**Piano-playing humanoid for science museums**

**Who and why**
- Science museums want a life-size seated figure that plays an ordinary grand piano for visitors. Each order is for one museum and its own piano.
- Six a year.

**What it must do**
- Play any of the 61 keys from C2 to C7, ten at once, with up to 10 N on a key.
- Repeat a note six times a second.
- Press either outer pedal with 60 N.
- Each hand follows the music along the keys: at least 300 mm, at 1.2 m/s.
- The head turns 40° and nods 15° each way. Its mood can be read from 5 m.

**The piano**
- Nothing may be fixed to it.
- White keys at 23.5 mm pitch, tops 710 to 835 mm above the floor, 10 mm travel. Black keys 12 mm higher, starting 50 mm further in.
- Keybed underside 110 mm below the white keys.
- Outer pedals within 75 to 120 mm of the keyboard's middle, 60 to 75 mm high, 20 mm travel.

**Place and limits**
- Indoors, behind the museum's barrier. Children will reach over it.
- Floor area 1.3 m wide by 1.9 m deep, including anything under the keyboard.
- Installed mass 140 kg.
- 220 V mains, 1,050 W.
- It must not drown the piano.
- Guard openings to ISO 13857, stop and reset to ISO 13849-1.

**Cost**
- Parts and labour under €40,000 each.

**Maker**
- An exhibit builder with wood, metal, plastics and paint shops, several kinds of 3D printer and an electronics bench. Foundries, moulders, toolmakers, extruders and machining firms are within reach.

The designer's answer:

**Ten notes now, ten others a sixth of a second later**

The obvious robot has two travelling hands with five working fingers each. A 300 mm leap at 1.2 m/s takes 250 ms, and notes can follow each other in 167 ms, so such hands drop notes. They also need two fully powered arms, which would strain the €40,000. I separate the playing from the show: a fixed bank has one finger for each of the 61 keys, and the arms only follow the music.

Each finger needs 10 N. A solenoid could give that, but it pulls weakest at the start of a long stroke, and held chords would heat it. An air cylinder of 10 mm bore at 0.4 MPa pushes 0.4 × 78.5 = 31 N, or 25 N after its own return spring. It drives the tail of a lever. A white finger has arms of 52 and 76 mm, so 17 N at the key. A black one has 76 and 132 mm, so 14 N. The lifting spring acts only 18 mm from the shaft and takes little of that.

The levers are 3 mm aluminium, laser cut, and turn on one 10 mm hardened shaft. The shaft lies only 10 mm above the white keys, so the tips go down nearly straight. Black levers arch over the white tips beside them. Every acetal bush is 11.7 mm long in a space of 11.75 mm. Most black keys don't stand midway between white ones, so two offset bushes, each used either way round, put those levers over their keys.

Four blocks carry the shaft, at most 329 mm apart. Ten white notes in that span pull on it with about 420 N. As a simple beam under an even load it bows 5 × 420 × 329³ / (384 × 210,000 × 491) = 1.9 mm. That costs a cylinder 3.2 mm of travel. A white key bottoms at 10.2 of the 15 mm stroke, so 4.8 mm is there. Ten neighbouring keys, black and white, bunched at mid-span would bow it by about 2.7 mm and use 4.6 mm of that. The cylinder bar and the bank's rail bend too, so the bow stays open until this case is worked out with them and tested. Should it prove too much, this span still has free E–F and B–C gaps for another block.

Ten notes at six a second use 60 × 6 ml of free air a second, or 22 L/min. I double that for the tubes and choose a 60 L/min oil-free compressor with an 8 L receiver.

**A stand that doesn't touch the piano**

Two posts stand under the keybed. Brackets of 60 × 12 mm stainless run from them toward the figure and turn up to a flat beam. If 25 kg hangs 200 mm out, each bracket bends with 25 N m, or 17 MPa. The bank is clamped in slotted cheeks under the beam and sets down by 125 mm, which covers white keys from 835 to 710 mm. The brackets pass under a keybed of 630 mm, so keys below 740 mm need shorter posts and longer uprights. Since each stand is built for a known piano, I cut them to order.

**Arms that are led by the wrist**

Motors in shoulder and elbow would be heavy and dear. Instead a carriage under the beam leads each wrist through a ball joint, and shoulder and elbow turn freely on ball bearings. A screw of 10 mm lead would have to turn at 7,200 rpm for 1.2 m/s, so I take a toothed belt. A 3,000 rpm servo with a 3:1 reducer and a 20-tooth pulley of 5 mm pitch gives up to 1.67 m/s, and I run it at 1.5. It could push 115 N steadily, but the drive is limited to 60 N.

The carriage has 360 mm between buffers and uses 330. At the end of travel the wrist is 661 mm from the shoulder, and the arm reaches 671. If the upper arm is caught, 60 N at the wrist tilts the elbow with 60 × 0.308 = 18.5 N m. Its two bearings, 14 mm apart at their middles, then carry 1.3 kN each, which size 6001 stands, with a static rating of 2.36 kN.

The thinnest place in this path is the carriage's ledge, 2.5 mm thick where it leaves the belt guard. That keeps the guard's slot at 4 mm, too narrow for a child's finger. Even 60 N straight down on the wrist gives 27 MPa there.

**Pedals between the feet**

The feet stand outside the pedals, so each carries a long roller inboard. Hip and knee are set on site and clamped, and only the ankle is driven. With the toe up, the roller touches 158 mm ahead of the ankle: 60 × 0.158 = 9.5 N m, against an actuator rated 12. The roller's underside goes from 81 down to 31 mm above the floor, enough for a 75 mm pedal at rest and a 60 mm one pressed down to 40.

The pedal pushes back on the knee with 32 N m. One M8 screw at 10 kN grips two faces. Its pin's heads are 34 mm wide, so I count on a mean radius of 18 mm. At a friction of 0.15 that holds 54 N m, or 43 after the 2 kN or so that it takes to close the fork's 0.1 mm gap. The hip sees 61 N m. Eight M5 screws at 3 kN each clamp it at about 55 mm radius, which holds some 400 N m. The roller's 12 mm axle sees 39 MPa with the pedal at its far end.

**A front-heavy head**

The head is a pair of eye tubes on a cross barrel. I estimate 3 kg, 130 mm ahead of the tilt axis, or 3.8 N m. The tilt actuator gives 5 N m and has a brake, so the head doesn't drop when power goes. For mood, long ears say more at 5 m than small features do, and brows and a jaw help them. An ear's fin weighs about 0.14 kg with its middle 155 mm out, or 0.21 N m against the 0.65 its servo can hold. The fins lean 7° outward to clear the back. While the head is turned or tipped back, the controller must keep them above the shoulders.

**Six a year**

Tooling for body shells can't pay at this number, so they are printed from nylon powder and painted. The limbs are aluminium tubes in turned and milled joints. The spine is cut and welded steel, frame and cabinet are cut and welded aluminium. The rubber fingertip is the exception: 366 a year justify one simple mould.

Steel would be cheaper for frame and cabinet, but there it would weigh 61 kg and bring the whole to 161 kg, 21 kg too much. Aluminium needs help at the front of the floor. I take the figure as 40 kg, 250 mm ahead of its spine. Each front post then carries (392 / 2 + 392 × 250 / 210) / 2 = 331 N, 90 mm ahead of its levelling foot, or 30 N m. A 95 mm strip of the 3 mm floor would see 209 MPa, too much beside a weld. So a 10 mm pad reaches from each front foot to under the post, and sees 21 MPa. Behind the pads the bending, by then 33 N m a side, goes on into the bare floor. Shared by its full width of 1,060 mm, that is 2 × 33,000 / (1,060 × 3² / 6) = 42 MPa. Close to the pads it will be more: a strip as wide as one pad would see 33,000 / (95 × 3² / 6) = 232 MPa. So the stress at their rear welds has to be worked out before release, and the pads carried on to the rear feet if it is too high. The welds also have to be checked on the first cabinet under load.

Compressor, drives and power supply fill the cabinet on which the figure sits, so they take no floor of their own. Three hoses carry air, motor power and signals to the stand. The finger tubes hang in loops so that the bank can be lowered. Condensate drains through the floor into a pan that slides out without tools.

The cabinet goes up first, then spine, shells and head, then limbs built on the bench. The fingers are threaded on their shaft and laid together into open seats, and they come out the same way. Belts, guard and the stand's stop button come near the end. A fingertip pulls off by hand.

**Check**

- 61 keys: met, one finger a key. Ten at once: to be tested, since ten bunched in the widest span leave a cylinder 0.2 mm of stroke at most.
- 10 N: met by calculation, 14 N at the weaker black finger less the spring's small share. To bring that down to 10, the spring would have to push 32 N, more than its 0.7 mm wire can stand.
- Six repeats a second: to be tested. At 250 mm/s the cylinder needs 41 ms each way, which leaves 85 ms for valve and tube.
- Pedals, 60 N: met at the ankle, 9.5 of 12 N m. The roller's offset also tilts the actuator's output bearing with up to about 12 N m, to be confirmed with its supplier.
- Hands: met, 330 mm and 1.5 m/s.
- Head: met, 45° and 20°. Mood at 5 m: to be tested.
- Piano: met, nothing is fixed to it. Keys below 740 mm need the stand cut to suit.
- Floor area: met, 1.17 × 1.70 m, from the cabinet's main switch to the figure's toes.
- 140 kg: met by estimate, about 122 kg. Aluminium for the cabinet's sheet and frame saves 61 × (1 − 2.7/7.85) = 40 kg of the 161, and the larger pads take back 0.8 kg. That leaves 18 kg for errors in my estimate, so the first one must be weighed.
- 1,050 W: not shown. Compressor 280, hands 2 × 90 and 24 V loads 324 make 784 W, or 980 W at 80% efficiency. That efficiency is my guess and leaves only 70 W, so the draw must be recalculated with the suppliers' figures and measured.
- Noise: to be tested with the aluminium cabinet, whose lighter walls hold back less sound. The compressor stands on rubber mounts in the cabinet, whose floor has air slots, while valves and cylinders work in the open. If they are too loud, the valves need silencers and the cabinet a lining, which aren't in the model yet.
- ISO 13857: missed until the barrier is set. The belt slot is 4 mm with nothing in hand, so it complies only if it is set with a gauge. Shoulders, elbows and finger levers are bare and can pinch, so the figure depends on its barrier and on that barrier's distance. Before a figure plays to visitors, its barrier's height and distance from the nearest moving part must be set by ISO 13857's table for reaching over, which may cost the museum some floor. The model doesn't have a barrier.
- ISO 13849-1: not shown. Two-channel stops are provided, with a reset key on a 5 m lead, to be fixed outside the barrier on site. The performance level needed and the one reached have to be worked out, then validated.
- €40,000: not costed, so open until parts and labour are priced. Passive arms, air fingers and untooled shells serve it.

design.py (build123d, millimetres) builds the pieces and their assembly, and ends with product, the parts list, where each made piece names the folder of its shop programs. Its other words: bodies: what moves as one, the first standing still; joins: how the copies of a body hold; joints: a tree, each at 0 in the pose drawn; stops: copies that meet at the end of a range; loops: pins that close a linkage; couples: gears, screws, belts and cables; followers: pushed along until they touch; springs: their two ends; cables: drawn only; order: each copy with the way it comes from, and how far; show: about six seconds of the product at work; stands: false if it is held, hung or bolted down; mounted: what a wall, door or bench holds; yearly: how many are made in a year; spec: the ratings, loads, sizes and flows of such a product; drives: what moves each axis; tools: tool points with their payload. Part 1 of 6:

FILE: design.py
"""Piano-playing humanoid for a science museum.

A figure on a cabinet that holds its air and electrics, and a stand with a pneumatic finger for each of 61 keys.
Belt slides under the stand's beam lead the two passive arms along the keyboard. The figure faces -x.
"""

import math
from bisect import bisect
from functools import cache
from itertools import accumulate

from build123d import *


PX, NX, PY, NY, UP, DOWN = (1, 0, 0), (-1, 0, 0), (0, 1, 0), (0, -1, 0), (0, 0, 1), (0, 0, -1)
CUT = Mode.SUBTRACT
SIDES = LEFT, RIGHT = 1, -1  # the figure's left side lies toward -y
PITCH = {2: 0.4, 3: 0.5, 4: 0.7, 5: 0.8, 6: 1, 8: 1.25, 10: 1.5, 15: 1.5}  # M15 is a fine thread
CLEAR = {2: 2.4, 3: 3.4, 4: 4.5, 5: 5.5, 6: 6.6, 8: 9, 10: 11}
BEARINGS = {"608": (8, 22, 7), "6001": (12, 28, 8), "6004": (20, 42, 12)}  # bore, outside, width
PRESS, JOURNAL_PLAY = 0.02, 0.02  # a bearing's outer ring is pressed into its seat (N7); a journal then slides into the inner rings by hand (g6), with retaining compound
CLINCH = 5.4  # hole for a self-clinching nut M4
LEAD = 0.5  # lead-in chamfers
CABLE_WAY = 12
WALL = 3  # printed shells

# Cabinet, about its own middle
CAB_X, CAB_R, CAB_FLAT, CAB_TOP = 240, 370, 400, 615
FLOOR_Z, PLATE, SHEET, SKIN, END_SKIN, WALL_R = 92, 3, 2, 1.5, 1.2, 368
INSIDE_R = WALL_R - SKIN
END_R = INSIDE_R + END_SKIN
RIM_W, RIM_H, GLOSS = 15, 30, 5
DECK_Z = CAB_TOP - GLOSS
FLOOR_TOP, WALL_TOP = FLOOR_Z + PLATE, CAB_TOP - RIM_H
SEAT, POST, POST_Y, POST_X = 10, 30, 185, (-330, -120, 250)  # frame
SEAT_TOP = DECK_Z - SHEET
POST_WALL, POST_LONG, TUBE_CORNER = 2, SEAT_TOP - SEAT - FLOOR_TOP, 3
DECK_STUDS = [(POST_X[2], y) for y in (-95, 95)]
SKIRT_R, SKIRT_H = 335, 40
FEET, FOOT_LUG, FOOT_BASE = [(x, y) for x in (-240, 240) for y in (-240, 240)], 42, 10  # levelling feet with a lug for an anchor
KEY_PORTS, KEY_PORT = [(x, y + math.copysign(FOOT_LUG, y)) for x, y in FEET], 22  # a socket key reaches each anchor through the floor
HOSE_D, GLAND_M, GLAND_HOLE, HOSE_Z, HOSE_Y = 28, 25, 25.4, 180, (-80, 100, 145)
DOOR_W, DOOR_H, DOOR_DEEP, DOOR_CORNER, DOOR_Y, DOOR_Z = 335, 430, 17.5, 4, 25, 345
DOOR_SCREWS = [(y * (DOOR_W / 2 - 14), z * (DOOR_H / 2 - 14)) for y in (-1, 1) for z in (-1, 1)]
SWITCH_AT, BUTTON_Z = (-171, 335), 520  # the main switch; the stop button is on the far end of the cabinet
CONTROL_HOLE, CONTROL_NOTCH, CONTROL_OVER = 22.4, 3.2, 24.2  # 22 mm control units, IEC 60947-5-1: the hole, the notch that keeps a unit from turning, and the size over both
RESET_AT, RESET_COIL, RESET_COIL_R, RESET_TURNS = (130, 640), (40, 400), 100, 7  # the reset key's box, and its 5 m lead coiled as delivered
TAPE_GLAND, GATE_GLAND, RESET_GLAND, CORD_GLAND = (348, 0), (300, 240), (150, 440), (300, -240)  # for the LED tape, the barrier's gate switch, the reset key and the mains cord
GLANDS = {12: [TAPE_GLAND, GATE_GLAND, RESET_GLAND], 16: [CORD_GLAND]}  # by their threads
DRAINS, DRAIN_M, DRAIN_UP, DRAIN_DOWN = [(300, 172), (300, -20)], 12, 16, 42  # receiver and air unit drain through the floor
DRIP_PAN, DRIP_PAN_RIM, DRIP_PAN_AT = (320, 260, 40), 12, (175, 75, 48)  # it hangs by its rim under the floor, and is drawn out under the skirt at the back
RUNNER_LONG, RUNNER_LIP, RUNNER_PLAY = 200, 16, 0.3
FLOOR_EARTH, DECK_EARTH, DOOR_EARTH = (240, 30), (190, 60), (-100, -130)
LABEL_W, LABEL_H, LABEL, LABEL_Z, LABEL_TURN = 82, 50, 1, 525, 7
FAN_AT, FAN_HOLES = (0, 450), 105
UNITS = {  # middle, turn, size and the span of the screws; what is set stands at the door
    "Compressor": ((60, -350), 0, (260, 130, 190), 200), "Receiver": ((0, 295), 0, (420, 170, 185), 440),
    "Air unit": ((300, 80), 90, (110, 50, 150), 130), "Supply": ((105, -130), 0, (215, 115, 50), 230),
    "Controller": ((90, 0), 0, (170, 120, 55), 190), "Left drive": ((-200, 10), 0, (160, 45, 150), 180),
    "Right drive": ((-200, 90), 0, (160, 45, 150), 180), "DIN rail": ((75, 122), 0, (346, 35, 7.5), 330)}
ISOLATOR_D, ISOLATOR_H, ISOLATOR_Y, ISOLATOR_STUD = 25, 20, 75, 12  # the compressor's four rubber mounts

# Spine and trunk
SPINE_X, SPINE, SPINE_WALL, SPINE_PORT, SPINE_TOP, BASE = 16, 60, 3, 20, 1167, 10  # spine
BASE_SIZE, BASE_BOLTS = (116, 136), [(x, y) for x in (-44, 44) for y in (-54, 54)]
HIP_Z, SHOULDER_Z, STUB_D, STUB_Y = 703, 1130, 54, 136
FLANGE_D, FLANGE, FLANGE_PCD, PILOT = 92, 8, 72, 50
HOUSING_D, HOUSING, HOUSING_FOOT, JOURNAL = 56, 52, 10, 20  # two bearings 6004
MOUNT, GRUB_Z, CLIP, CLIP_GROOVE = 6, 4.5, 1.3, 19
HOUSING_Z = SPINE_TOP + FLANGE + MOUNT
PAN_RANGE, PAN_STOP_R, PAN_NOTCH, PAN_DOWEL = 50, 26, 5, (4, 16)  # a dowel under the neck runs in a notch of its housing
PAN_SHAFT, PAN_KEY, SLIDE_SHAFT, PULLEY_KEY = 10, (3, 10, 1.8), 14, (5, 20, 3)  # keys DIN 6885: side, length and depth in the shaft
SHELL_SCREWS, SHELL_SCREWS_Y = {"pelvis": (660, 748), "waist": (800,), "chest": (880, 1045)}, 17
SHELL_SCREWS_Z = [z for heights in SHELL_SCREWS.values() for z in heights]
# rows: height, front, back, half width, fullness
PELVIS = [(616, -72, 104, 104, 2.8), (640, -94, 128, 132, 2.9), (690, -108, 144, 150, 3), (745, -112, 146, 152, 3), (775, -108, 138, 144, 2.8), (788, -101, 124, 130, 2.6)]
SEAT_PANEL, SEAT_PANEL_DEEP = ((-35, 35), (638, 690)), 1  # a sunk panel low on the pelvis's back
CHEST = [(812, -106, 116, 126, 2.5), (860, -118, 128, 142, 2.5), (925, -130, 146, 160, 2.6), (1005, -135, 169, 178, 2.6), (1090, -125, 188, 188, 2.6),
         (1160, -97, 184, 180, 2.5), (1215, -54, 156, 142, 2.4), (1255, -18, 128, 102, 2.2), (1292, 6, 96, 52, 2)]
CHEST_SPLIT = 990  # printed in two heights and bonded
WAIST = [(783, -96, 112, 122, 2.6), (800, -96, 109, 119, 2.5), (817, -101, 111, 121, 2.5)]
NECKLINE, NECKLINE_SLOPE = (-47, 0, 1221), 24
DISH_D, DISH_Y, DISH_AT = 200, 176, (22, 1108)
GROOVE_W, GROOVE_TOP, STRIP_W = 62, 1125, 42

# Limbs
TUBE_D, TUBE_WALL, SOCKET = 36, 5, 26
SOCKET_D, TUBE_SEAT = 35.5, 35.44  # the tubes' ends are turned, since stock tube strays by 0.4
UPPER_ARM, FOREARM, THIGH, SHIN = 363, 308, 490, 628
ARM_JOINT = dict(collar=66, eye=24, blade=24, gap=25, wide=44, neck=40, long=32)
KNEE_JOINT = dict(collar=90, eye=32, blade=34, gap=34.1, wide=62, neck=50, long=38)
FORK_ROOM = 11  # between a tongue's eye and the floor of its fork
SHOULDER_DISC, SHOULDER_NECK, SHOULDER_REACH, SHOULDER_CLOCK = 106, 53, 63, 6
SHOULDER_Y = STUB_Y + HOUSING + SHOULDER_REACH
ARM_PIN, ARM_SEAT, PIN_STEP, PIN_HEAD, HEAD_THICK = 12, 28 - PRESS, 16, 32, 4  # bearings 6001
KNEE_PIN, KNEE_HEAD, KNEE_STOP_R, KNEE_RANGE = 20, 34, 24, 15
NOSE_AT, NOSE_D, NOSE = 236, 50, 42  # it ends at the shank of a ball joint DIN 71802, 30 from the ball
LEG_Y, THIGH_DROP, SHIN_DROP, FOOT_RISE = 240, 4, 53.5, 31
DRUM_D, DRUM_BORE, HIP_JOURNAL, HIP_EYE, HIP_WIDE, HIP_NECK = 114, 84, 104, 130, 48, 92
HIP_CAP, HIP_PCD, HIP_STOP_R, HIP_RANGE = 9, 94, 58.5, 10
ANKLE_EYE, ANKLE_WIDE, ANKLE_NECK, ANKLE_BORE, ANKLE_PCD, OUTPUT_PCD, ANKLE_CAP = 104, 44, 82, 70, 82, 40, 9
NECK_WIDE = 52  # where a tube enters the hip's or the ankle's eye
SOLE_DROP, SOLE, SOLE_W, SOLE_BEND = 88, 5, 104, 8
HEEL, HEEL_H, HEEL_R, BALL_OF_FOOT, TOE, TOE_RISE, TOE_R = 110, 100, 20, 146, 96, 42, 45
CHEEK, CHEEK_Y, CHEEK_SCREWS = 10, 26, (-45, -15, 15, 45)
# The feet stand outside the pedals, so each carries a roller inboard: 53 to 163 from the middle, its underside from 81 down to 31 above the floor
PEDAL_X, PEDAL_Y, PEDAL_BLOCK, PEDAL_DROP, PEDAL_SCREWS_Y = 100, 77, (30, 50, 66), 52, 36  # along the sole, and inboard of its middle
ROLLER_D, AXLE_D, AXLE, AXLE_SEAT, AXLE_THREAD = 30, 12, 120, 10, 16  # on a shoulder screw ISO 7379
# covers: rows of distance along the link and radius, the gap between the halves, and the places of their screws
UPPER_COVER = ([(84, 43), (125, 46), (190, 47), (245, 46), (280, 42)], 9, (125, 240))
FORE_COVER = ([(52, 38), (100, 41), (170, 39), (230, 35), (262, 31)], 0.6, (125, 205))
THIGH_COVER = ([(128, 57), (165, 61), (280, 59), (365, 56), (398, 52)], 7, (175, 350))
SHIN_COVER = ([(94, 51), (135, 54), (235, 53), (290, 46), (318, 39), (340, 39)], 0.6, (140, 270))
KNEE_CABLE, ANKLE_CABLE, ANKLE_SOCKET = (378, 112), 520, 14  # holes in thigh and shin, and the actuator's socket off its axis

# Head, about its tilt axis, +X to the front
HEAD_Z, NECK_D, NECK_TOP, NECK_BORE, NECK_SCREWS = 1397, 60, -64, 30, (-22, 22)
BARREL_R, BARREL_HALF, EYE_R, EYE_Y, WEB_Z, SNOUT, FACE = 62, 150, 57, 92, (-42, 34), 262, 14
LENS_D, PUPIL_D = 86, 54
TILT_D, TILT_Y, TILT_PCD, TILT_OUT_PCD = 52, (-20, 22, 25), 38, 24
EAR_PLATE_Y, EAR_PCD, EAR_Y, EAR_HORN_Y, EAR_DROOP = 144, 104, (151, 176), 160, (36, 31)
DOME, DOME_R, DOME_RIM = 28, 59.8, 5
DOME_BORE, LATCH, LATCH_W, LATCH_Z, LATCH_CATCH, LATCH_TURN = 57.8, 1.2, 8, -5.5, 0.7, 100  # three latches hold each dome in windows of its ear
LATCH_SLOPE = 35  # of the catch's back, from the dome's axis, so that prising cams it out
FIN = [(24, 8, 54, 10), (62, 0, 60, 10), (100, 14, 59, 10), (160, 20, 57, 9), (230, 22, 54, 8), (288, 22, 51, 7), (304, 26, 47, 6), (312, 33, 40, 3)]  # along, edges, half thickness
FIN_NOTCHES, NOTCH_W, NOTCH_END = (232, 253, 274), 11, 32
FIN_SPLAY, EAR_RANGE = 7, (-80, 90)  # the fins lean outward, and so hang clear of the back
BROW_AT, BROW_X, BROW_HALF, BROW_LIFT, BROW_SCREWS = (140, 30), (152, 266), 38, 24, (168, 182)
JAW_AT, JAW_HALF, JAW_TIP, JAW_BOSS, POD_R, POD_HALF = (86, -89), 54, 266, 44, 17, 30
SERVO = dict(long=40, wide=20, deep=29, offset=10, span=49, rows=(-5, 5), screw=3, horn=22, tabs=(3, 5.5), reach=EAR_HORN_Y - EAR_PLATE_Y, pcd=14)  # standard case
MICRO = dict(long=23, wide=12, deep=17, offset=5.5, span=28, rows=(0,), screw=2, horn=12, tabs=(0, 2), reach=14, pcd=8)
BOARD_AT, BOARD_SIZE, BOARD_HOLES = (178, 0, -33), (116, 84), [(x, y) for x in (-53, 53) for y in (-37, 37)]
BOARD_PLUGS = {"bus": (-52, 0), "left ear": (14, 37), "right ear": (14, -37), "left brow": (27, 37), "right brow": (27, -37), "jaw": (40, 37), "left eye": (51, 22), "right eye": (51, -22)}
LAMP_D, LAMP_X, LAMP_HOLES = 100, 255, [(0, -45), (0, 45)]

# Stand and slides
# The stand is built to its piano. As drawn it passes under a keybed 630 or more above the floor, which means keys at 740 or more.
# For a lower grand KEYBED_Z is lowered, to 600 for keys at 710: the posts are sawn shorter, the uprights are cut longer, and the beam stays where it is.
KEYBED_Z = 630
BRACKET, BRACKET_R, UPRIGHT_X = (60, 12), 36, -668
UPRIGHT_SLOTS, UPRIGHT_SLOT_W = ((692, 746), (768, 878)), 12
STAND_X, STAND_Y, STAND_D, STAND_WALL, STAND_POST_Z, STAND_TOP, STAND_FOOT = -900, (-445, 535), 38, 3, 7, KEYBED_Z - 2 - BRACKET[1], (110, FOOT_BASE)
BEAM_X, BEAM_Y, BEAM_Z, BEAM = (-698, -598), (-500, 565), 905, 10  # its rear 12 roof the belts' guard
RAIL_X, RAIL_LONG, RAIL_HOLES, RAIL_PITCH, RAIL_Y = -628, 440, 11, 40, (-220, 280)  # MGN15 rail
BLOCK_LONG, BLOCK_STEEL, BLOCK_W, BLOCK_Z = 58.8, 43.4, 32, BEAM_Z - 16  # MGN15H block: a steel body between plastic end caps
TRAVEL, SWITCHED = 180, 170  # each way from the rail's middle: where the carriage meets a buffer, with 10 of rail to spare, and where it trips a limit switch
BUFFER_D, BUFFER_LONG, BUFFER_AT, STOP_BLOCK, STOP_BLOCK_X, STOP_SCREWS_X = 20, 20, (19, -12), (50, 10, 24), 4, (-14, 8)  # from the rail's foot
PULLEY_D, BELT_Z, BELT_W, BELT_T, DRIVE_Y, IDLER_Y = 30.7, 861, 15, 2, (-442, 502), (8, 52)  # HTD 5M, 20 teeth, belt 1000 long
BELT_PITCH, PULLEY_TEETH = 5, 20
SLACKEN, TENSION = 10, 4  # the motor slides in by the one, for 20 of slack where the belt needs 12.5 to pass a flange, and out by the other
STUD_NOTCH = (16, 12)  # width and depth: each end of a carriage passes round the idler stud while the buffer gives its whole stroke
MOTOR_Z, MOTOR_PLATE, MOTOR_PCD = 843, 8, 70  # 60 mm servo flange
PILLAR_SIZE, PILLAR_X, PILLAR_Y = (50, 20), (-16, 0, 16), 42
GUARD_HALF, GUARD_Z, GUARD_TOP, GUARD_NOTCH, GUARD_GAP = 31, 835, 901, 204, 0.75  # the belts' guard: inside sizes, and its gap to the wrist's ledge
LEDGE_NECK, LEDGE_NECK_W = 2.5, 10  # the ledge is thin where it leaves the guard, whose slot is then 4, as ISO 13857 asks for a child's finger
STOP_BOX, STOP_BOX_Z, STOP_BOX_SPAN, STOP_BOX_INLET = (68, 55), 715, 84, (22, 28)  # the stand's stop button, on the far upright
WRIST_X, WRIST_Z, WRIST_Y, WRIST_OFFSET, LEDGE_Z, LEDGE = -568, 888, (-245, 345), -18, 875, 6
SHELF_X, SHELF_W, SHELF_H, SHELF_BEND, SHELF_HOSES, ISLAND_Y, ISLAND_LONG = -755, 96, 20, 4, (-133, 168, 208), (-287, 20, 362), 240
SHELF_SPACER = 18  # the shelf hangs under the brackets, clear of the bank at its lowest

# Finger bank, about its shaft: standard keyboard with an octave of 164.5, C2 to C7, black keys 12 higher; the key fronts stand 56 ahead of the shaft, the key slip 30 or more.
# It is clamped in slots of its cheeks, and is set for white keys from 835 above the floor, as drawn, down to 710.
# The shaft lies only 10 above the white keys, so that a tip goes nearly straight down with its key
KEY_PITCH, WHITE_KEYS, FIRST_KEY_Y, BANK_X, BANK_Z, BANK_DROP = 23.5, 36, -378, -780, 845, 125
SHARP_CD, SHARP_FA = 2.35, 3.35  # how far C and D sharp, and F and A sharp, lie off the joint of their white keys
SHARPS = {1: -SHARP_CD, 2: SHARP_CD, 4: -SHARP_FA, 5: 0, 6: SHARP_FA}  # by the joint's number in the octave
BLOCK_GAPS = (0, 10, 24, 36)  # E-F and B-C gaps that take a bearing block, and the end past the top C
SHAFT_D, LEVER, HUB_LONG, HUB_D, LEVER_UNDER = 10, 3, 11.7, 13, -7
FINGERS = {"White": dict(nose=(-76, 4), knee=(-38, 22), push=52, down=10.2), "Black": dict(nose=(-132, 16), knee=(-38, 39), push=76, down=8.6)}  # down: the cylinder's travel that bottoms the key
LEVER_HEEL = 5  # a round heel on the rod's flat cap: the thrust stays along the rod, and they meet at the shaft's height, where they don't rub
TIP_D, TIP_LONG, TIP_SLOPE, TANG_W, TANG = 18, 30, 35, 8, 22
TANG_BARB, TANG_BARB_AT = 0.6, (6, 10)  # a tip snaps over the barbs of its tang, and is pulled off to change it
FELT_D, FELT, FELT_SUNK, FELT_CROWN, ROD_CAP_D, ROD_CAP = 10, 5, 2, 1.5, 10, 13  # the domed felt sits in a pocket of the tip
BAR_X, BAR_Z, BAR_SCREWS, SPRING_X, SPRING_D = (-26, 94), (-46, -34), (5, 68), -18, 7
SPRING_WIRE, SPRING_FREE, SPRING_FITTED, SPRING_STRIP_W = 0.7, 46, LEVER_UNDER - BAR_Z[0], 16
CYLINDER_M, FINGER_STROKE, SHAFT_SEAT, KEEPER_X = 15, 15, SHAFT_D + 0.03, -6  # a screw across each block's mouth keeps the shaft in
SHAFT_NOTCH_W, SHAFT_NOTCH_DEEP = 4.5, 1.2  # each of these screws passes through a notch in the shaft's front, so that it neither slides along nor turns
BLOCK_X, BANK_RAIL, BANK_RAIL_Z, BANK_RAIL_SCREWS = (-13, 88), 10, (7, 57), (23, 47)  # a rail behind the blocks carries the bank from cheek to cheek
BANK_SCREWS, HANGER_X, BANK_CHEEK, CHEEK_LEG, CHEEK_ARCH, CHEEK_SLOT = [(4, 49), (79, 11)], (90, 106), 10, 20, 25, 7.5
BLOCK_ARCH, TIE_X, TIE_SCREW_X = (16, 62), (-11, 19), 12  # a flat strip ties the blocks' front corners

WHITE_Y = [FIRST_KEY_Y + (k + 0.5) * KEY_PITCH for k in range(WHITE_KEYS)]
BLACK_Y = [FIRST_KEY_Y + k * KEY_PITCH + SHARPS[k % 7] for k in range(WHITE_KEYS) if k % 7 in SHARPS]
KEY_OFFSETS = [0] * WHITE_KEYS + [SHARPS[k % 7] for k in range(WHITE_KEYS) if k % 7 in SHARPS]
SPACER_Y = [FIRST_KEY_Y + k * KEY_PITCH for k in range(WHITE_KEYS) if k % 7 in (0, 3) and k not in BLOCK_GAPS]
BLOCK_Y = [FIRST_KEY_Y + k * KEY_PITCH for k in BLOCK_GAPS]
KEYS = [("White", y) for y in WHITE_Y] + [("Black", y) for y in BLACK_Y]
BANK_Y = (BLOCK_Y[0] - HUB_LONG / 2, BLOCK_Y[-1] + HUB_LONG / 2)
BANK_LONG = BANK_Y[1] - BANK_Y[0]
SHAFT_LONG = BANK_LONG - 0.6
SHAFT_Y = (sum(BANK_Y) - SHAFT_LONG) / 2
SHAFT_NOTCHES = [y - SHAFT_Y for y in BLOCK_Y]
CHEEKS_Y = (BANK_Y[0] - BANK_CHEEK / 2, BANK_Y[1] + BANK_CHEEK / 2)


# Features that all pieces use

def polar(r, angle):
    return r * math.cos(math.radians(angle)), r * math.sin(math.radians(angle))


def ring(pcd, count, start=0):
    return [polar(pcd / 2, start + 360 * k / count) for k in range(count)]


def spot(point, way=UP):
    """A place on a face; way points out of it. A hole and its screw share it."""
    return Location(Plane(point, z_dir=way))


def seat(point, along, way):
    return Location(Plane(point, x_dir=along, z_dir=way))


def spots(points, z, way=UP):
    return [spot((x, y, z), way) for x, y in points]


def block(xs, ys, zs, mode=Mode.ADD):
    with Locations((sum(xs) / 2, sum(ys) / 2, sum(zs) / 2)):
        Box(abs(xs[1] - xs[0]), abs(ys[1] - ys[0]), abs(zs[1] - zs[0]), mode=mode)


def boss(places, d, high, mode=Mode.ADD):
    """Cylinders that rise from their places, or go into them if high is negative."""
    with Locations(*places):
        Cylinder(d / 2, abs(high), align=(Align.CENTER, Align.CENTER, Align.MIN if high > 0 else Align.MAX), mode=mode)


def spun(profile, axis=Axis.Z):
    """The solid of a half section of (radius, distance along the axis)."""
    points = [(r, 0, a) if axis == Axis.Z else (a, r, 0) for r, a in profile]
    return Solid.revolve(Face(Wire.make_polygon(points)), 360, axis)


def turned(profile, axis=Axis.Z, mode=Mode.ADD, places=(Location(),)):
    with Locations(*places):
        add(spun(profile, axis), mode=mode)


def drill(places, d, depth):
    boss(places, d, -depth, CUT)


def tap(places, m, depth):
    """Blind threads, with three pitches of core hole and the drill's point below."""
    core, end = (m - PITCH[m]) / 2, depth + 3 * PITCH[m]
    turned([(0, 0), (m / 2, 0), (m / 2, -depth), (core, -depth), (core, -end), (0, -end - 0.6 * core)], mode=CUT, places=places)


def sink(places, m, depth):
    """Clearance holes for ISO 10642 screws."""
    r, head = CLEAR[m] / 2, 1.12 * m
    turned([(0, 0), (head, 0), (r, r - head), (r, -depth), (0, -depth)], mode=CUT, places=places)


def plate(outline, thick, z=0, mode=Mode.ADD):
    extrude(Pos(0, 0, z) * outline, thick, dir=UP, mode=mode)


def rounded(points, r):
    with BuildSketch() as s:
        Polygon(*points, align=None)
        fillet(s.vertices(), r)
    return s.sketch


def arc_slot(r, start, sweep, wide):
    with BuildSketch() as s:
        SlotArc(Edge.make_circle(r, start_angle=start, end_angle=start + sweep), wide)
    return s.sketch


def section(x, y0, y1, z0, z1, n, mid):
    """A full oval across X at x, widest at the height mid; n is 2 for an ellipse and more for a fuller shape."""
    y, half, edges = (y0 + y1) / 2, (y1 - y0) / 2, []
    for high in (z1 - mid, z0 - mid):
        turns = [k * math.pi / 400 for k in range(401)]
        fine = [Vector(x, y + half * math.copysign(abs(math.cos(t)) ** (2 / n), math.cos(t)), mid + high * (abs(math.sin(t)) ** (2 / n) if 0 < k < 400 else 0)) for k, t in enumerate(turns)]
        run = [0, *accumulate((b - a).length for a, b in zip(fine, fine[1:]))]
        stops = [(bisect(run, s := run[-1] * k / 12) - 1, s) for k in range(1, 12)]
        points = [fine[0], *(fine[i] + (fine[i + 1] - fine[i]) * ((s - run[i]) / (run[i + 1] - run[i])) for i, s in stops), fine[-1]]
        ways = [Vector(0, 0, way * high).normalized() * (run[-1] / 12) for way in (1, -1)]
        edges.append(Edge.make_spline(points, ways, parameters=list(range(13)), scale=False))
    return Wire(edges)


def even(rows, count=20):
    """Rows at even steps, on curves that pass through the given ones and never overshoot them."""
    steps = [math.hypot(b[0] - a[0], max(abs(v - u) for u, v in zip(a[1:5], b[1:5]))) for a, b in zip(rows, rows[1:])]
    rates = [[(v - u) / h for u, v in zip(a, b)] for a, b, h in zip(rows, rows[1:], steps)]
    slopes = [rates[0], *([2 * p * q / (p + q) if p * q > 0 else 0 for p, q in zip(a, b)] for a, b in zip(rates, rates[1:])), rates[-1]]
    out = []
    for i in range(count):
        s, k = i * sum(steps) / (count - 1), 0
        while k < len(steps) - 1 and s > steps[k]:
            s, k = s - steps[k], k + 1
        t, h = s / steps[k], steps[k]
        out.append([(1 + 2 * t) * (1 - t) ** 2 * a + t * (1 - t) ** 2 * h * p + t * t * (3 - 2 * t) * b + t * t * (t - 1) * h * q for a, b, p, q in zip(rows[k], rows[k + 1], slopes[k], slopes[k + 1])])
    return out


def lofted(rows, wall=0, at=Plane.XY):
    """A smooth solid along X through rows of (x, y0, y1, z0, z1, n, mid); with wall, the room inside it, open at both ends."""
    if wall:
        near = [(rows[max(k - 1, 0)], rows[min(k + 1, len(rows) - 1)]) for k in range(len(rows))]
        rows = [[r[0], *(r[i] + wall * math.hypot(1, (b[i] - a[i]) / (b[0] - a[0])) * (1 if i % 2 else -1) for i in range(1, 5)), *r[5:]] for r, (a, b) in zip(rows, near)]
        rows[0][0], rows[-1][0] = rows[0][0] - 1, rows[-1][0] + 1
    return Solid.make_loft([at * section(*r) for r in even(rows)])


# Cabinet

def stadium(r):
    with BuildSketch() as s:
        SlotOverall(CAB_FLAT + 2 * r, 2 * r, rotation=90)
    return s.sketch


def unit_frame(name):
    at, turn, *_ = UNITS[name]
    return Pos(*at, FLOOR_TOP + ISOLATOR_H * (name == "Compressor")) * Rot(0, 0, turn)


def unit_holes(name):
    span = UNITS[name][3]
    return [(s * span / 2, y) for s in SIDES for y in ((-ISOLATOR_Y, ISOLATOR_Y) if name == "Compressor" else (0,))]


def unit_screws(name):
    return [tuple((unit_frame(name) * Pos(at)).position)[:2] for at in unit_holes(name)]


ISOLATORS = unit_screws("Compressor")
UNIT_SCREWS = [p for name in UNITS if name != "Compressor" for p in unit_screws(name)]
FAN_SCREWS = [(FAN_AT[0] + x, FAN_AT[1] + y) for x in (-FAN_HOLES / 2, FAN_HOLES / 2) for y in (-FAN_HOLES / 2, FAN_HOLES / 2)]
SPINE_ON_CAB = SPINE_X - CAB_X
SEAT_BOLTS = [(SPINE_ON_CAB + x, y) for x, y in BASE_BOLTS]


def make_floor():
    with BuildPart() as p:
        plate(stadium(INSIDE_R), PLATE)
        with BuildSketch():  # air in at the fan, out past the compressor
            with Locations(FAN_AT, (-FAN_AT[0], -FAN_AT[1] - 35)), GridLocations(12, 0, 8, 1):
                SlotOverall(80, 7, rotation=90)
        extrude(amount=PLATE, mode=CUT)
        drill(spots(UNIT_SCREWS + FAN_SCREWS, PLATE), CLINCH, PLATE)
        drill(spots(FEET, PLATE), 14, PLATE)
        drill(spots(KEY_PORTS, PLATE), KEY_PORT, PLATE)
        drill(spots(ISOLATORS, PLATE), CLEAR[6], PLATE)
        for m, places in GLANDS.items():
            drill(spots(places, PLATE), m + 0.4, PLATE)
        drill(spots(DRAINS, PLATE), DRAIN_M + 0.4, PLATE)
        drill(spots([FLOOR_EARTH], PLATE), 4, PLATE)
    return p.part


def make_front_pad():
    """It reaches from a front foot to under the post ahead of it, and spares the floor the bending between them."""
    with BuildPart() as p:
        plate(oblong((-85, 85), (-75, 20), 5), SEAT)
        drill([spot((0, 0, SEAT))], 10, SEAT)
    return p.part


def make_foot_pad():
    with BuildPart() as p:
        plate(oblong((-20, 20), (-20, 20), 5), SEAT)
        drill([spot((0, 0, SEAT))], 10, SEAT)
    return p.part


def make_end_wall():
    with BuildPart() as p:
        boss([spot((0, 0, 0))], 2 * END_R, WALL_TOP - FLOOR_Z)
        boss([spot((0, 0, 0))], 2 * INSIDE_R, WALL_TOP - FLOOR_Z, CUT)
        split(bisect_by=Plane.XZ, keep=Keep.BOTTOM)
    return p.part


def control_hole(d=CONTROL_HOLE):
    """Its notch points to +Y."""
    with BuildSketch() as s:
        Circle(d / 2)
        Rectangle(CONTROL_NOTCH, CONTROL_OVER - CONTROL_HOLE / 2, align=(Align.CENTER, Align.MIN))
    return s.sketch


BUTTON_SEAT = seat((0, END_R, BUTTON_Z - FLOOR_Z), NX, PY)


def make_button_wall():
    with BuildPart() as p:
        add(make_end_wall())
        extrude(BUTTON_SEAT * control_hole(), 5, dir=NY, mode=CUT)
    return p.part


def make_front_panel():
    """Flat: x runs along the cabinet's y, y is the height above the floor."""
    with BuildPart() as p:
        block((-CAB_FLAT / 2, CAB_FLAT / 2), (FLOOR_Z, WALL_TOP), (0, SKIN))
        drill(spots([(y, HOSE_Z) for y in HOSE_Y], SKIN), GLAND_HOLE, SKIN)
    return p.part


def make_back_panel():
    with BuildPart() as p:
        block((-CAB_FLAT / 2, CAB_FLAT / 2), (FLOOR_Z, WALL_TOP), (0, SKIN))
        with BuildSketch():
            with Locations((DOOR_Y, DOOR_Z)):
                RectangleRounded(DOOR_W - 50, DOOR_H - 50, 15)
        extrude(amount=SKIN, mode=CUT)
        drill(spots([(DOOR_Y + y, DOOR_Z + z) for y, z in DOOR_SCREWS], SKIN), CLINCH, SKIN)
        plate(Pos(SWITCH_AT) * control_hole(), SKIN, mode=CUT)
    return p.part


def channel(wide, high, thick, r):
    """The section of a U bent from sheet: its floor lies on y = 0."""
    with BuildSketch() as s:
        with Locations((0, high)):
            RectangleRounded(wide, 2 * high, r + thick)
            RectangleRounded(wide - 2 * thick, 2 * (high - thick), r, mode=CUT)
            Rectangle(wide, high, align=(Align.CENTER, Align.MIN), mode=CUT)
    return s.sketch


def make_pan_runner():
    """An angle, welded under the floor; the top edge of its lip lies on the X axis. Two guide the drip pan, and a third stops it under the drains."""
    with BuildPart() as p:
        extrude(Pos(0, 0, -SKIN) * (Plane.YZ * channel(2 * RUNNER_LIP, FLOOR_Z - DRIP_PAN_AT[2] + SKIN, SKIN, SKIN)), RUNNER_LONG / 2, both=True)
        split(bisect_by=Plane.XZ, keep=Keep.BOTTOM)
    return p.part


def make_door():
    """A shallow pan, its face on z = 0."""
    with BuildPart() as p:
        extrude(Plane.XZ * channel(DOOR_W, DOOR_DEEP, SKIN, SKIN), DOOR_H / 2 - DOOR_CORNER, both=True)
        extrude(Plane.YZ * channel(DOOR_H, DOOR_DEEP, SKIN, SKIN), DOOR_W / 2 - DOOR_CORNER, both=True)
        drill(spots(DOOR_SCREWS, SKIN), CLEAR[4], SKIN)
        drill(spots([DOOR_EARTH], SKIN), 4, SKIN)
    return p.part


def hoop(r, wide, high, wall=0):
    """Half of a stadium, bent from tube or flat bar; r is its outside."""
    with BuildPart() as p:
        with BuildLine() as path:
            middle = r - wide / 2
            Line((middle, CAB_FLAT / 2), (middle, 0))
            ThreePointArc((middle, 0), (0, -middle), (-middle, 0))
            Line((-middle, 0), (-middle, CAB_FLAT / 2))
        with BuildSketch(Plane((middle, CAB_FLAT / 2, high / 2), x_dir=PX, z_dir=NY)):
            Rectangle(wide, high)
            if wall:
                Rectangle(wide - 2 * wall, high - 2 * wall, mode=CUT)
        sweep(path=path.line)
    return p.part


def make_rim():
    return hoop(CAB_R, RIM_W, RIM_H, SKIN)


def make_skirt():
    return hoop(SKIRT_R, SHEET, SKIRT_H)


def square_tube(side, wall, r, long):
    with BuildSketch() as s:
        RectangleRounded(side, side, r)
        if r > wall:
            RectangleRounded(side - 2 * wall, side - 2 * wall, r - wall, mode=CUT)
        else:
            Rectangle(side - 2 * wall, side - 2 * wall, mode=CUT)
    plate(s.sketch, long)


POST_VENT = spot((POST / 2, 0, 60), PX)  # for welding


def make_post():
    with BuildPart() as p:
        square_tube(POST, POST_WALL, TUBE_CORNER, POST_LONG)
        drill([POST_VENT], 4, POST_WALL)
    return p.part


def oblong(xs, ys, r):
    return rounded([(xs[0], ys[0]), (xs[1], ys[0]), (xs[1], ys[1]), (xs[0], ys[1])], r)


def make_seat_plate():
    with BuildPart() as p:
        plate(oblong((POST_X[0] - 20, POST_X[1] + 20), (-POST_Y - 20, POST_Y + 20), 6), SEAT)
        for y in (-POST_Y, POST_Y):
            plate(oblong((POST_X[0] + 30, POST_X[1] - 30), (y - 90, y + 90), 15), SEAT, mode=CUT)
        drill(spots(SEAT_BOLTS, SEAT), 10, SEAT)
        drill(spots([(SPINE_ON_CAB, 0)], SEAT), 44, SEAT)
    return p.part


def make_rear_bar():
    with BuildPart() as p:
        plate(oblong((POST_X[2] - 20, POST_X[2] + 20), (-POST_Y - 20, POST_Y + 20), 6), SEAT)
        drill(spots(DECK_STUDS, SEAT), CLEAR[5], SEAT)
    return p.part


def make_deck():
    with BuildPart() as p:
        plate(stadium(CAB_R - RIM_W), SHEET)
        drill(spots(SEAT_BOLTS, SHEET), CLEAR[10], SHEET)
        drill(spots([(SPINE_ON_CAB, 0)], SHEET), 44, SHEET)
        drill(spots([*DECK_STUDS, DECK_EARTH], SHEET), 4, SHEET)
    return p.part


def make_top():
    with BuildPart() as p:
        plate(stadium(CAB_R - RIM_W - 1), GLOSS)
        x, y = (size / 2 + 2 for size in BASE_SIZE)
        plate(oblong((SPINE_ON_CAB - x, SPINE_ON_CAB + x), (-y, y), 10), GLOSS, mode=CUT)
    return p.part


def make_label():
    with BuildPart() as p:
        with BuildSketch(Plane.XZ):
            with Locations((END_R + LABEL / 2, 0)):
                Rectangle(LABEL, LABEL_H)
        revolve(axis=Axis.Z, revolution_arc=math.degrees(LABEL_W / END_R))
    return p.part


# Spine: a welded column with a stub and a flange for each hip and shoulder

def make_spine_base():
    with BuildPart() as p:
        x, y = (size / 2 for size in BASE_SIZE)
        plate(oblong((-x, x), (-y, y), 10), BASE)
        drill(spots(BASE_BOLTS, BASE), CLEAR[10], BASE)
        drill([spot((0, 0, BASE))], 44, BASE)
    return p.part


SPINE_FOOT = DECK_Z + BASE
HARNESS_Z = 1015  # the head's harness leaves the column below the neck motor
SPINE_SCREW_HOLES = [spot((SPINE / 2 * w, s * SHELL_SCREWS_Y, z - SPINE_FOOT), (w, 0, 0)) for w in SIDES for z in SHELL_SCREWS_Z for s in SIDES]
SPINE_CABLE_HOLES = [spot((0, SPINE / 2 * s, z - SPINE_FOOT), (0, s, 0)) for z, s in ((HIP_Z, LEFT), (HIP_Z, RIGHT), (HARNESS_Z, LEFT))]


def make_spine():
    with BuildPart() as p:
        square_tube(SPINE, SPINE_WALL, TUBE_CORNER, SPINE_TOP - SPINE_FOOT)
        drill(SPINE_SCREW_HOLES, CLEAR[5], SPINE_WALL)
        drill(SPINE_CABLE_HOLES, SPINE_PORT, SPINE_WALL)
    return p.part


def tube(d, wall, long):
    turned([(d / 2 - wall, 0), (d / 2, 0), (d / 2, long), (d / 2 - wall, long)])


def make_stub():
    with BuildPart() as p:
        tube(STUB_D, (STUB_D - PILOT) / 2, STUB_Y - FLANGE - SPINE / 2)
    return p.part


FLANGE_SCREWS = ring(FLANGE_PCD, 4, 45)


def make_flange():
    with BuildPart() as p:
        tube(FLANGE_D, (FLANGE_D - PILOT) / 2, FLANGE)
        drill(spots(FLANGE_SCREWS, FLANGE), 5, FLANGE)
    return p.part


def pilot(inside):
    """The spigot under a housing, which enters a flange's hole."""
    r = PILOT / 2 - 0.15
    return [(inside, -3), (r - LEAD, -3), (r, -3 + LEAD), (r, 0)]


def housing_blank():
    with BuildPart() as p:
        r, seat = HOUSING_D / 2, (BEARINGS["6004"][1] - PRESS) / 2
        turned([(seat, -3 + LEAD), *pilot(seat + LEAD), (FLANGE_D / 2, 0), (FLANGE_D / 2, HOUSING_FOOT), (r, HOUSING_FOOT), (r, HOUSING - 1), (r - 1, HOUSING), (seat + LEAD, HOUSING),
                (seat, HOUSING - LEAD), (seat, HOUSING - 12), (18.5, HOUSING - 12), (18.5, HOUSING_FOOT + 12), (seat, HOUSING_FOOT + 12)])
    return p.part


KEY_HOLE = spot((FLANGE_D / 2, 0, GRUB_Z), PX)
PAN_SWEEP = PAN_RANGE - math.degrees((PAN_NOTCH - PAN_DOWEL[0]) / 2 / PAN_STOP_R)
PAN_SLOT = (PAN_STOP_R, -PAN_SWEEP, 2 * PAN_SWEEP, PAN_NOTCH)  # radius, start, sweep and width; it is as deep as wide


def make_bearing_housing():
    """For both shoulders and the neck; the cross hole lets a key reach the neck's set screw, and the notch ends its turn."""
    with BuildPart() as p:
        add(housing_blank())
        sink(spots(FLANGE_SCREWS, HOUSING_FOOT), 5, HOUSING_FOOT)
        drill([KEY_HOLE], 5.5, FLANGE_D / 2)
        plate(arc_slot(*PAN_SLOT), PAN_NOTCH, HOUSING - PAN_NOTCH, CUT)
    return p.part


PAN_SCREWS = ring(28, 4)


def mount_blank():
    with BuildPart() as p:
        turned([*pilot(11.05), (FLANGE_D / 2, 0), (FLANGE_D / 2, MOUNT), (PILOT / 2 + LEAD, MOUNT), (PILOT / 2, MOUNT - LEAD), (PILOT / 2, 2), (11.05, 2)])
    return p.part


def make_motor_mount():
    with BuildPart() as p:
        add(mount_blank())
        drill(spots(FLANGE_SCREWS, MOUNT), CLEAR[5], MOUNT)
        sink(spots(PAN_SCREWS, 2), 3, 5)
    return p.part


def journal(end, way):
    """The shaft that runs in a bearing housing, from its end to its shoulder, with the circlip's groove."""
    r, root = (JOURNAL - JOURNAL_PLAY) / 2, CLIP_GROOVE / 2
    steps = [(r - LEAD, 0), (r, LEAD), (r, HOUSING_FOOT - CLIP), (root, HOUSING_FOOT - CLIP), (root, HOUSING_FOOT), (r, HOUSING_FOOT), (r, HOUSING), (13, HOUSING), (13, HOUSING + 1)]
    return [(r, end + way * a) for r, a in steps]


# Trunk shells

STANDING = Plane((0, 0, 0), x_dir=UP, z_dir=PX)


@cache
def trunk(name, wall=0):
    rows = {"pelvis": PELVIS, "waist": WAIST, "chest": CHEST}[name]
    return lofted([(z, -half, half, front, back, n, SPINE_X + 8) for z, front, back, half, n in rows], wall, STANDING)


def neckline(lift=0):
    return Plane(Pos(NECKLINE) * Rot(0, -NECKLINE_SLOPE, 0)).offset(lift)


def dishes(depth):
    """The shallow dishes round the shoulders."""
    cone = spun([(0, 0), (DISH_D / 2 - 22 + depth / 2, 0), (DISH_D / 2 + 14 + depth / 2, 30), (0, 30)])
    return [spot((DISH_AT[0], s * (DISH_Y - depth), DISH_AT[1]), (0, s, 0)) * cone for s in SIDES]


@cache
def skin(name, wall=0):
    if name != "chest":
        return trunk(name, wall)
    with BuildPart() as p:
        add(trunk(name, wall))
        add(dishes(wall), mode=CUT)
    return p.part


def shell_screws(heights, x, way):
    return [spot((x, s * SHELL_SCREWS_Y, z), way) for z in heights for s in SIDES]


BRIDGE_X = SPINE_X + SPINE / 2 + 8  # where the shell screws' heads bear
STRIP_Z = (920, 1090)


def half_shell(name, way, zs):
    """The front (way -1) or back (1) of the pelvis or chest between two heights, on ribs that reach the spine."""
    heights = [z for z in SHELL_SCREWS[name] if zs[0] < z < zs[1]]
    face = SPINE_X + way * SPINE / 2
    with BuildPart() as ribs:
        for z in heights:
            block((face, way * 200), (-36, 36), (z - 8, z + 8))
            block((face + way * 14, way * 200), (-30, 30), (z - 8, z + 8), CUT)
        add(trunk(name, WALL / 2), mode=Mode.INTERSECT)
    with BuildPart() as p:
        add(skin(name))
        add(skin(name, WALL), mode=CUT)
        block((SPINE_X + way * 0.2, way * 300), (-300, 300), zs, Mode.INTERSECT)
        add(ribs.part)
        if way < 0:
            drill(shell_screws(heights, face, PX), 6, 12)  # heat-set inserts
        else:
            drill(shell_screws(heights, BRIDGE_X, PX), CLEAR[5], 8)
            boss(shell_screws(heights, BRIDGE_X, PX), 10, 200, CUT)
        if name == "pelvis":
            drill([spot((SPINE_X, s * 200, HIP_Z), (0, s, 0)) for s in SIDES], DRUM_D + 14, 150)
        elif zs[1] > SHOULDER_Z:
            drill([spot((SPINE_X, 200, SHOULDER_Z), PY)], HOUSING_D + 20, 400)
            split(bisect_by=neckline(), keep=Keep.BOTTOM)
    return p.part


def groove(wide):
    with BuildSketch(Plane.YZ.offset(BRIDGE_X + 20)) as s:
        with Locations((0, GROOVE_TOP - GROOVE_W / 2 - 140)):
            SlotCenterToCenter(280, wide, rotation=90)
    return s.sketch


def make_pelvis_front():
    return half_shell("pelvis", -1, (600, 900))


def make_pelvis_back():
    with BuildPart() as panel:
        extrude(Plane.YZ.offset(BRIDGE_X) * oblong(*SEAT_PANEL, 6), 200, dir=PX)
        add(trunk("pelvis", SEAT_PANEL_DEEP), mode=CUT)
    with BuildPart() as p:
        add(half_shell("pelvis", 1, (600, 900)))
        add(panel.part, mode=CUT)
    return p.part


def make_belly():
    return half_shell("chest", -1, (700, CHEST_SPLIT))


def make_chest():
    return half_shell("chest", -1, (CHEST_SPLIT, 1300))


def back(zs):
    """With the groove down the spine, and a bridge behind it for the cover."""
    z = next(z for z in STRIP_Z if zs[0] < z < zs[1])
    with BuildPart() as bridge:
        block((strip_seat(z) - 12, 200), (-GROOVE_W / 2 - 6, GROOVE_W / 2 + 6), (z - 7, z + 7))
        add(trunk("chest", WALL / 2), mode=Mode.INTERSECT)
    with BuildPart() as cutter:
        extrude(groove(GROOVE_W), 200)
        block((0, strip_seat(z)), (-50, 50), (z - 8, z + 8), CUT)
    with BuildPart() as p:
        add(half_shell("chest", 1, zs))
        add(bridge.part)
        add(cutter.part, mode=CUT)
        drill([spot((strip_seat(z), 0, z), PX)], 2.3, 12)
    return p.part


def strip_seat(z):
    (z0, _, x0, *_), (z1, _, x1, *_) = next(pair for pair in zip(CHEST, CHEST[1:]) if pair[1][0] >= z)
    return round(x0 + (x1 - x0) * (z - z0) / (z1 - z0)) - 14


def make_lower_back():
    return back((700, CHEST_SPLIT))


def make_upper_back():
    return back((CHEST_SPLIT, 1300))


def make_spine_cover():
    with BuildPart() as room:
        add(trunk("chest", WALL))
        for z in STRIP_Z:
            boss([spot((strip_seat(z), 0, z), PX)], 12, 30, CUT)
    with BuildPart() as p:
        extrude(groove(STRIP_W), 200)
        add(trunk("chest"), mode=Mode.INTERSECT)
        add(room.part, mode=CUT)
        for z in STRIP_Z:
            drill([spot((strip_seat(z) + 4, 0, z), PX)], 3.2, 4)
            boss([spot((strip_seat(z) + 4, 0, z), PX)], 6.5, 30, CUT)
    return p.part


def make_waist_front():
    return half_shell("waist", -1, (700, 900))


def make_waist_back():
    return half_shell("waist", 1, (700, 900))


CABLE_PORT_Z = HOUSING_Z + HOUSING + 12


def half_collar(way):
    """The black plate round the neck; each half comes off with its shell."""
    with BuildPart() as p:
        add(trunk("chest"))
        split(bisect_by=neckline(), keep=Keep.TOP)
        split(bisect_by=neckline(4), keep=Keep.BOTTOM)
        boss([spot((SPINE_X, 0, HOUSING_Z))], NECK_D + 6, 120, CUT)
        block((SPINE_X + way * 0.2, way * 300), (-300, 300), (SHOULDER_Z, HEAD_Z), Mode.INTERSECT)
    return p.part


def make_collar_front():
    return half_collar(-1)


def make_collar_back():
    return half_collar(1)


# Limbs: tubes in the sockets of forks and tongues, under printed covers. Each link runs along +X from its joint.

def across(x, r, way=UP):
    """Two places opposite each other on a round part."""
    return [spot((x, s * r * way[1], s * r * way[2]), tuple(s * v for v in way)) for s in SIDES]


def socket_end(joint):
    return joint["neck"] + joint["long"]


def tube_start(joint):
    return socket_end(joint) - SOCKET


def socket_screws(joint):
    return across(socket_end(joint) - SOCKET / 2, joint["collar"] / 2)


def socket(mouth, way=1):
    """Half section of the bore that takes a tube, from its mouth to its floor."""
    r = SOCKET_D / 2
    return [(r + LEAD, mouth), (r, mouth - way * LEAD), (r, mouth - way * SOCKET), (0, mouth - way * SOCKET)]


def collar_blank(joint):
    r, end = joint["collar"] / 2, socket_end(joint)
    with BuildPart() as p:
        turned([(0, -joint["eye"]), (r, -joint["eye"]), (r, end - 8), (r - 3, end - 2), (r - 5, end), *socket(end)], Axis.X)
    return p.part


def blade(blank, eye, neck, thick):
    """The turned blank, milled flat and round at the pin."""
    with BuildSketch() as s:
        Circle(eye)
        Rectangle(neck, 2 * eye, align=(Align.MIN, Align.CENTER))
    add(blank)
    block((-eye - 1, neck), (-99, 99), (-99, 99), CUT)
    plate(s.sketch, thick, -thick / 2)


def fork(blank, joint, neck):
    blade(blank, joint["eye"], neck, joint["wide"])
    block((-99, joint["eye"] + FORK_ROOM), (-99, 99), (-joint["gap"] / 2, joint["gap"] / 2), CUT)


def make_elbow_fork():
    with BuildPart() as p:
        fork(collar_blank(ARM_JOINT), ARM_JOINT, ARM_JOINT["neck"])
        drill([spot((0, 0, 50))], PIN_STEP, 100)
        sink(socket_screws(ARM_JOINT), 5, 16)
    return p.part


def shoulder_blank():
    r, eye, end = ARM_JOINT["collar"] / 2, ARM_JOINT["eye"], SHOULDER_REACH + HOUSING
    with BuildPart() as p:
        turned([(0, -eye), (r, -eye), (r, SHOULDER_NECK), (SHOULDER_DISC / 2 - 3, SHOULDER_NECK), (SHOULDER_DISC / 2, SHOULDER_NECK + 3), (SHOULDER_DISC / 2, SHOULDER_REACH - 1),
                *journal(end, -1)[::-1], (0, end)], Axis.X)
    return p.part


KEY_HOLES = [spot((SHOULDER_REACH - 1, y, z), PX) for y, z in ring(FLANGE_PCD + 4, 4)]  # for the key that fixes the housing


def make_shoulder_fork():
    with BuildPart() as p:
        fork(shoulder_blank(), ARM_JOINT, SHOULDER_NECK)
        drill([spot((0, 0, 50))], PIN_STEP, 100)
        drill(KEY_HOLES, 9, 12)
    return p.part


SEAT_LIP, SEAT_HOLE, CAP_RECESS = 2, 24, 4.5
TONGUE_FACE = ARM_JOINT["blade"] / 2
TONGUE_BEARINGS = (SEAT_LIP - TONGUE_FACE, TONGUE_FACE - 8)
SPACER = TONGUE_BEARINGS[1] - TONGUE_BEARINGS[0] - 8

def make_arm_tongue():
    with BuildPart() as p:
        blade(collar_blank(ARM_JOINT), ARM_JOINT["eye"], ARM_JOINT["neck"], ARM_JOINT["blade"])
        r = ARM_SEAT / 2
        turned([(0, TONGUE_FACE), (r + LEAD, TONGUE_FACE), (r, TONGUE_FACE - LEAD), (r, TONGUE_BEARINGS[0]), (SEAT_HOLE / 2, TONGUE_BEARINGS[0]), (SEAT_HOLE / 2, -TONGUE_FACE), (0, -TONGUE_FACE)], mode=CUT)
        sink(socket_screws(ARM_JOINT), 5, 16)
    return p.part


def make_bearing_spacer():
    with BuildPart() as p:
        tube(27.8, 1.9, SPACER)
    return p.part


def make_inner_spacer():
    with BuildPart() as p:
        tube(PIN_STEP, 1.95, SPACER)
    return p.part


def pin_head(d, z, way):
    return [(d / 2 - 1, z + way * HEAD_THICK), (d / 2, z + way * (HEAD_THICK - 1)), (d / 2, z)]


def make_arm_pin():
    """Its shoulder and that of its cap clamp the bearings' inner rings on their spacer."""
    out, step, r = ARM_JOINT["wide"] / 2, PIN_STEP / 2 - 0.01, ARM_PIN / 2 - 0.005
    with BuildPart() as p:
        turned([(0, -out - HEAD_THICK), *pin_head(PIN_HEAD, -out, -1), (step, -out), (step, TONGUE_BEARINGS[0] - LEAD), (step - LEAD, TONGUE_BEARINGS[0]), (r, TONGUE_BEARINGS[0]),
                (r, TONGUE_FACE + 4 - LEAD), (r - LEAD, TONGUE_FACE + 4), (0, TONGUE_FACE + 4)])
        tap([spot((0, 0, TONGUE_FACE + 4))], 6, 16)
    return p.part


def make_arm_pin_cap():
    out, step, r = ARM_JOINT["wide"] / 2, PIN_STEP / 2 - 0.01, ARM_PIN / 2 + 0.02
    with BuildPart() as p:
        turned([(0, out + HEAD_THICK), *pin_head(PIN_HEAD, out, 1), (step, out), (step, TONGUE_FACE + 0.3), (step - 0.3, TONGUE_FACE), (r, TONGUE_FACE), (r, TONGUE_FACE + CAP_RECESS), (0, TONGUE_FACE + CAP_RECESS)])
        sink([spot((0, 0, out + HEAD_THICK))], 6, 20)
    return p.part


NOSE_SCREWS = across(SOCKET / 2, NOSE_D / 2)


def nose_blank():
    r = NOSE_D / 2
    with BuildPart() as p:
        turned([*socket(0, -1)[::-1], (r - 1, 0), (r, 1), (r, SOCKET + 4), (11, NOSE), (0, NOSE)], Axis.X)
    return p.part


def make_wrist_nose():
    with BuildPart() as p:
        add(nose_blank())
        drill([spot((NOSE, 0, 0), PX)], 8, NOSE)
        sink(NOSE_SCREWS, 5, 8)
    return p.part


KNEE_BEND = SHIN_DROP - THIGH_DROP
KNEE_DOWEL = polar(KNEE_STOP_R, 180)  # in the fork
KNEE_SLOT = (KNEE_STOP_R, KNEE_BEND - KNEE_RANGE, KNEE_RANGE, 6.1, 7)  # radius, start, sweep, width and depth: it ends the range


def make_knee_fork():
    with BuildPart() as p:
        fork(collar_blank(KNEE_JOINT), KNEE_JOINT, KNEE_JOINT["neck"])
        drill([spot((0, 0, 50))], KNEE_PIN, 100)
        drill(spots([KNEE_DOWEL], KNEE_JOINT["wide"] / 2), 6, KNEE_JOINT["wide"] / 2)
        sink(socket_screws(KNEE_JOINT), 5, 28)
    return p.part


def make_knee_tongue():
    face = KNEE_JOINT["blade"] / 2
    with BuildPart() as p:
        blade(collar_blank(KNEE_JOINT), KNEE_JOINT["eye"], KNEE_JOINT["neck"], KNEE_JOINT["blade"])
        drill([spot((0, 0, 50))], KNEE_PIN, 100)
        plate(arc_slot(*KNEE_SLOT[:4]), KNEE_SLOT[4], face - KNEE_SLOT[4], CUT)
        sink(socket_screws(KNEE_JOINT), 5, 28)
    return p.part


def make_knee_pin():
    """A screw draws its cap toward its head, so that the fork's cheeks grip the tongue."""
    out, r = KNEE_JOINT["wide"] / 2, KNEE_PIN / 2 - 0.02
    with BuildPart() as p:
        turned([(0, -out - HEAD_THICK), *pin_head(KNEE_HEAD, -out, -1), (r, -out), (r, out - 4 - LEAD), (r - LEAD, out - 4), (0, out - 4)])
        tap([spot((0, 0, out - 4))], 8, 20)
    return p.part


def make_knee_cap():
    out, r = KNEE_JOINT["wide"] / 2, KNEE_PIN / 2 - 0.02
    with BuildPart() as p:
        turned([(0, out + HEAD_THICK), *pin_head(KNEE_HEAD, out, 1), (r, out), (r, out - 3 + LEAD), (r - LEAD, out - 3), (0, out - 3)])
        sink([spot((0, 0, out + HEAD_THICK))], 8, 20)
    return p.part


DRUM_SHOULDER = LEG_Y - HIP_WIDE / 2 - STUB_Y
DRUM_END = DRUM_SHOULDER + HIP_WIDE - 0.3  # short of the eye's face, so that the cap clamps it
HIP_SCREWS = ring(HIP_PCD, 8, 22.5)
HIP_DOWELS, HIP_SINK = ring(2 * HIP_STOP_R, 1, 180), 4
DRUM_PORT = spot((HIP_JOURNAL / 2, 0, LEG_Y - STUB_Y), PX)  # the ankle's cable
LEG_SOCKET_M, LEG_PLUG_Z, LEG_PLUG = 10, FLANGE + 3, 35  # it is plugged into a socket in the drum's floor, so that a leg comes off


def drum_blank():
    r, seat = DRUM_D / 2, HIP_JOURNAL / 2 - 0.03
    with BuildPart() as p:
        turned([*pilot(LEG_SOCKET_M / 2), (r - 1, 0), (r, 1), (r, DRUM_SHOULDER), (seat, DRUM_SHOULDER), (seat, DRUM_END - LEAD), (seat - LEAD, DRUM_END), (DRUM_BORE / 2 + LEAD, DRUM_END),
                (DRUM_BORE / 2, DRUM_END - LEAD), (DRUM_BORE / 2, FLANGE), (LEG_SOCKET_M / 2, FLANGE)])
    return p.part
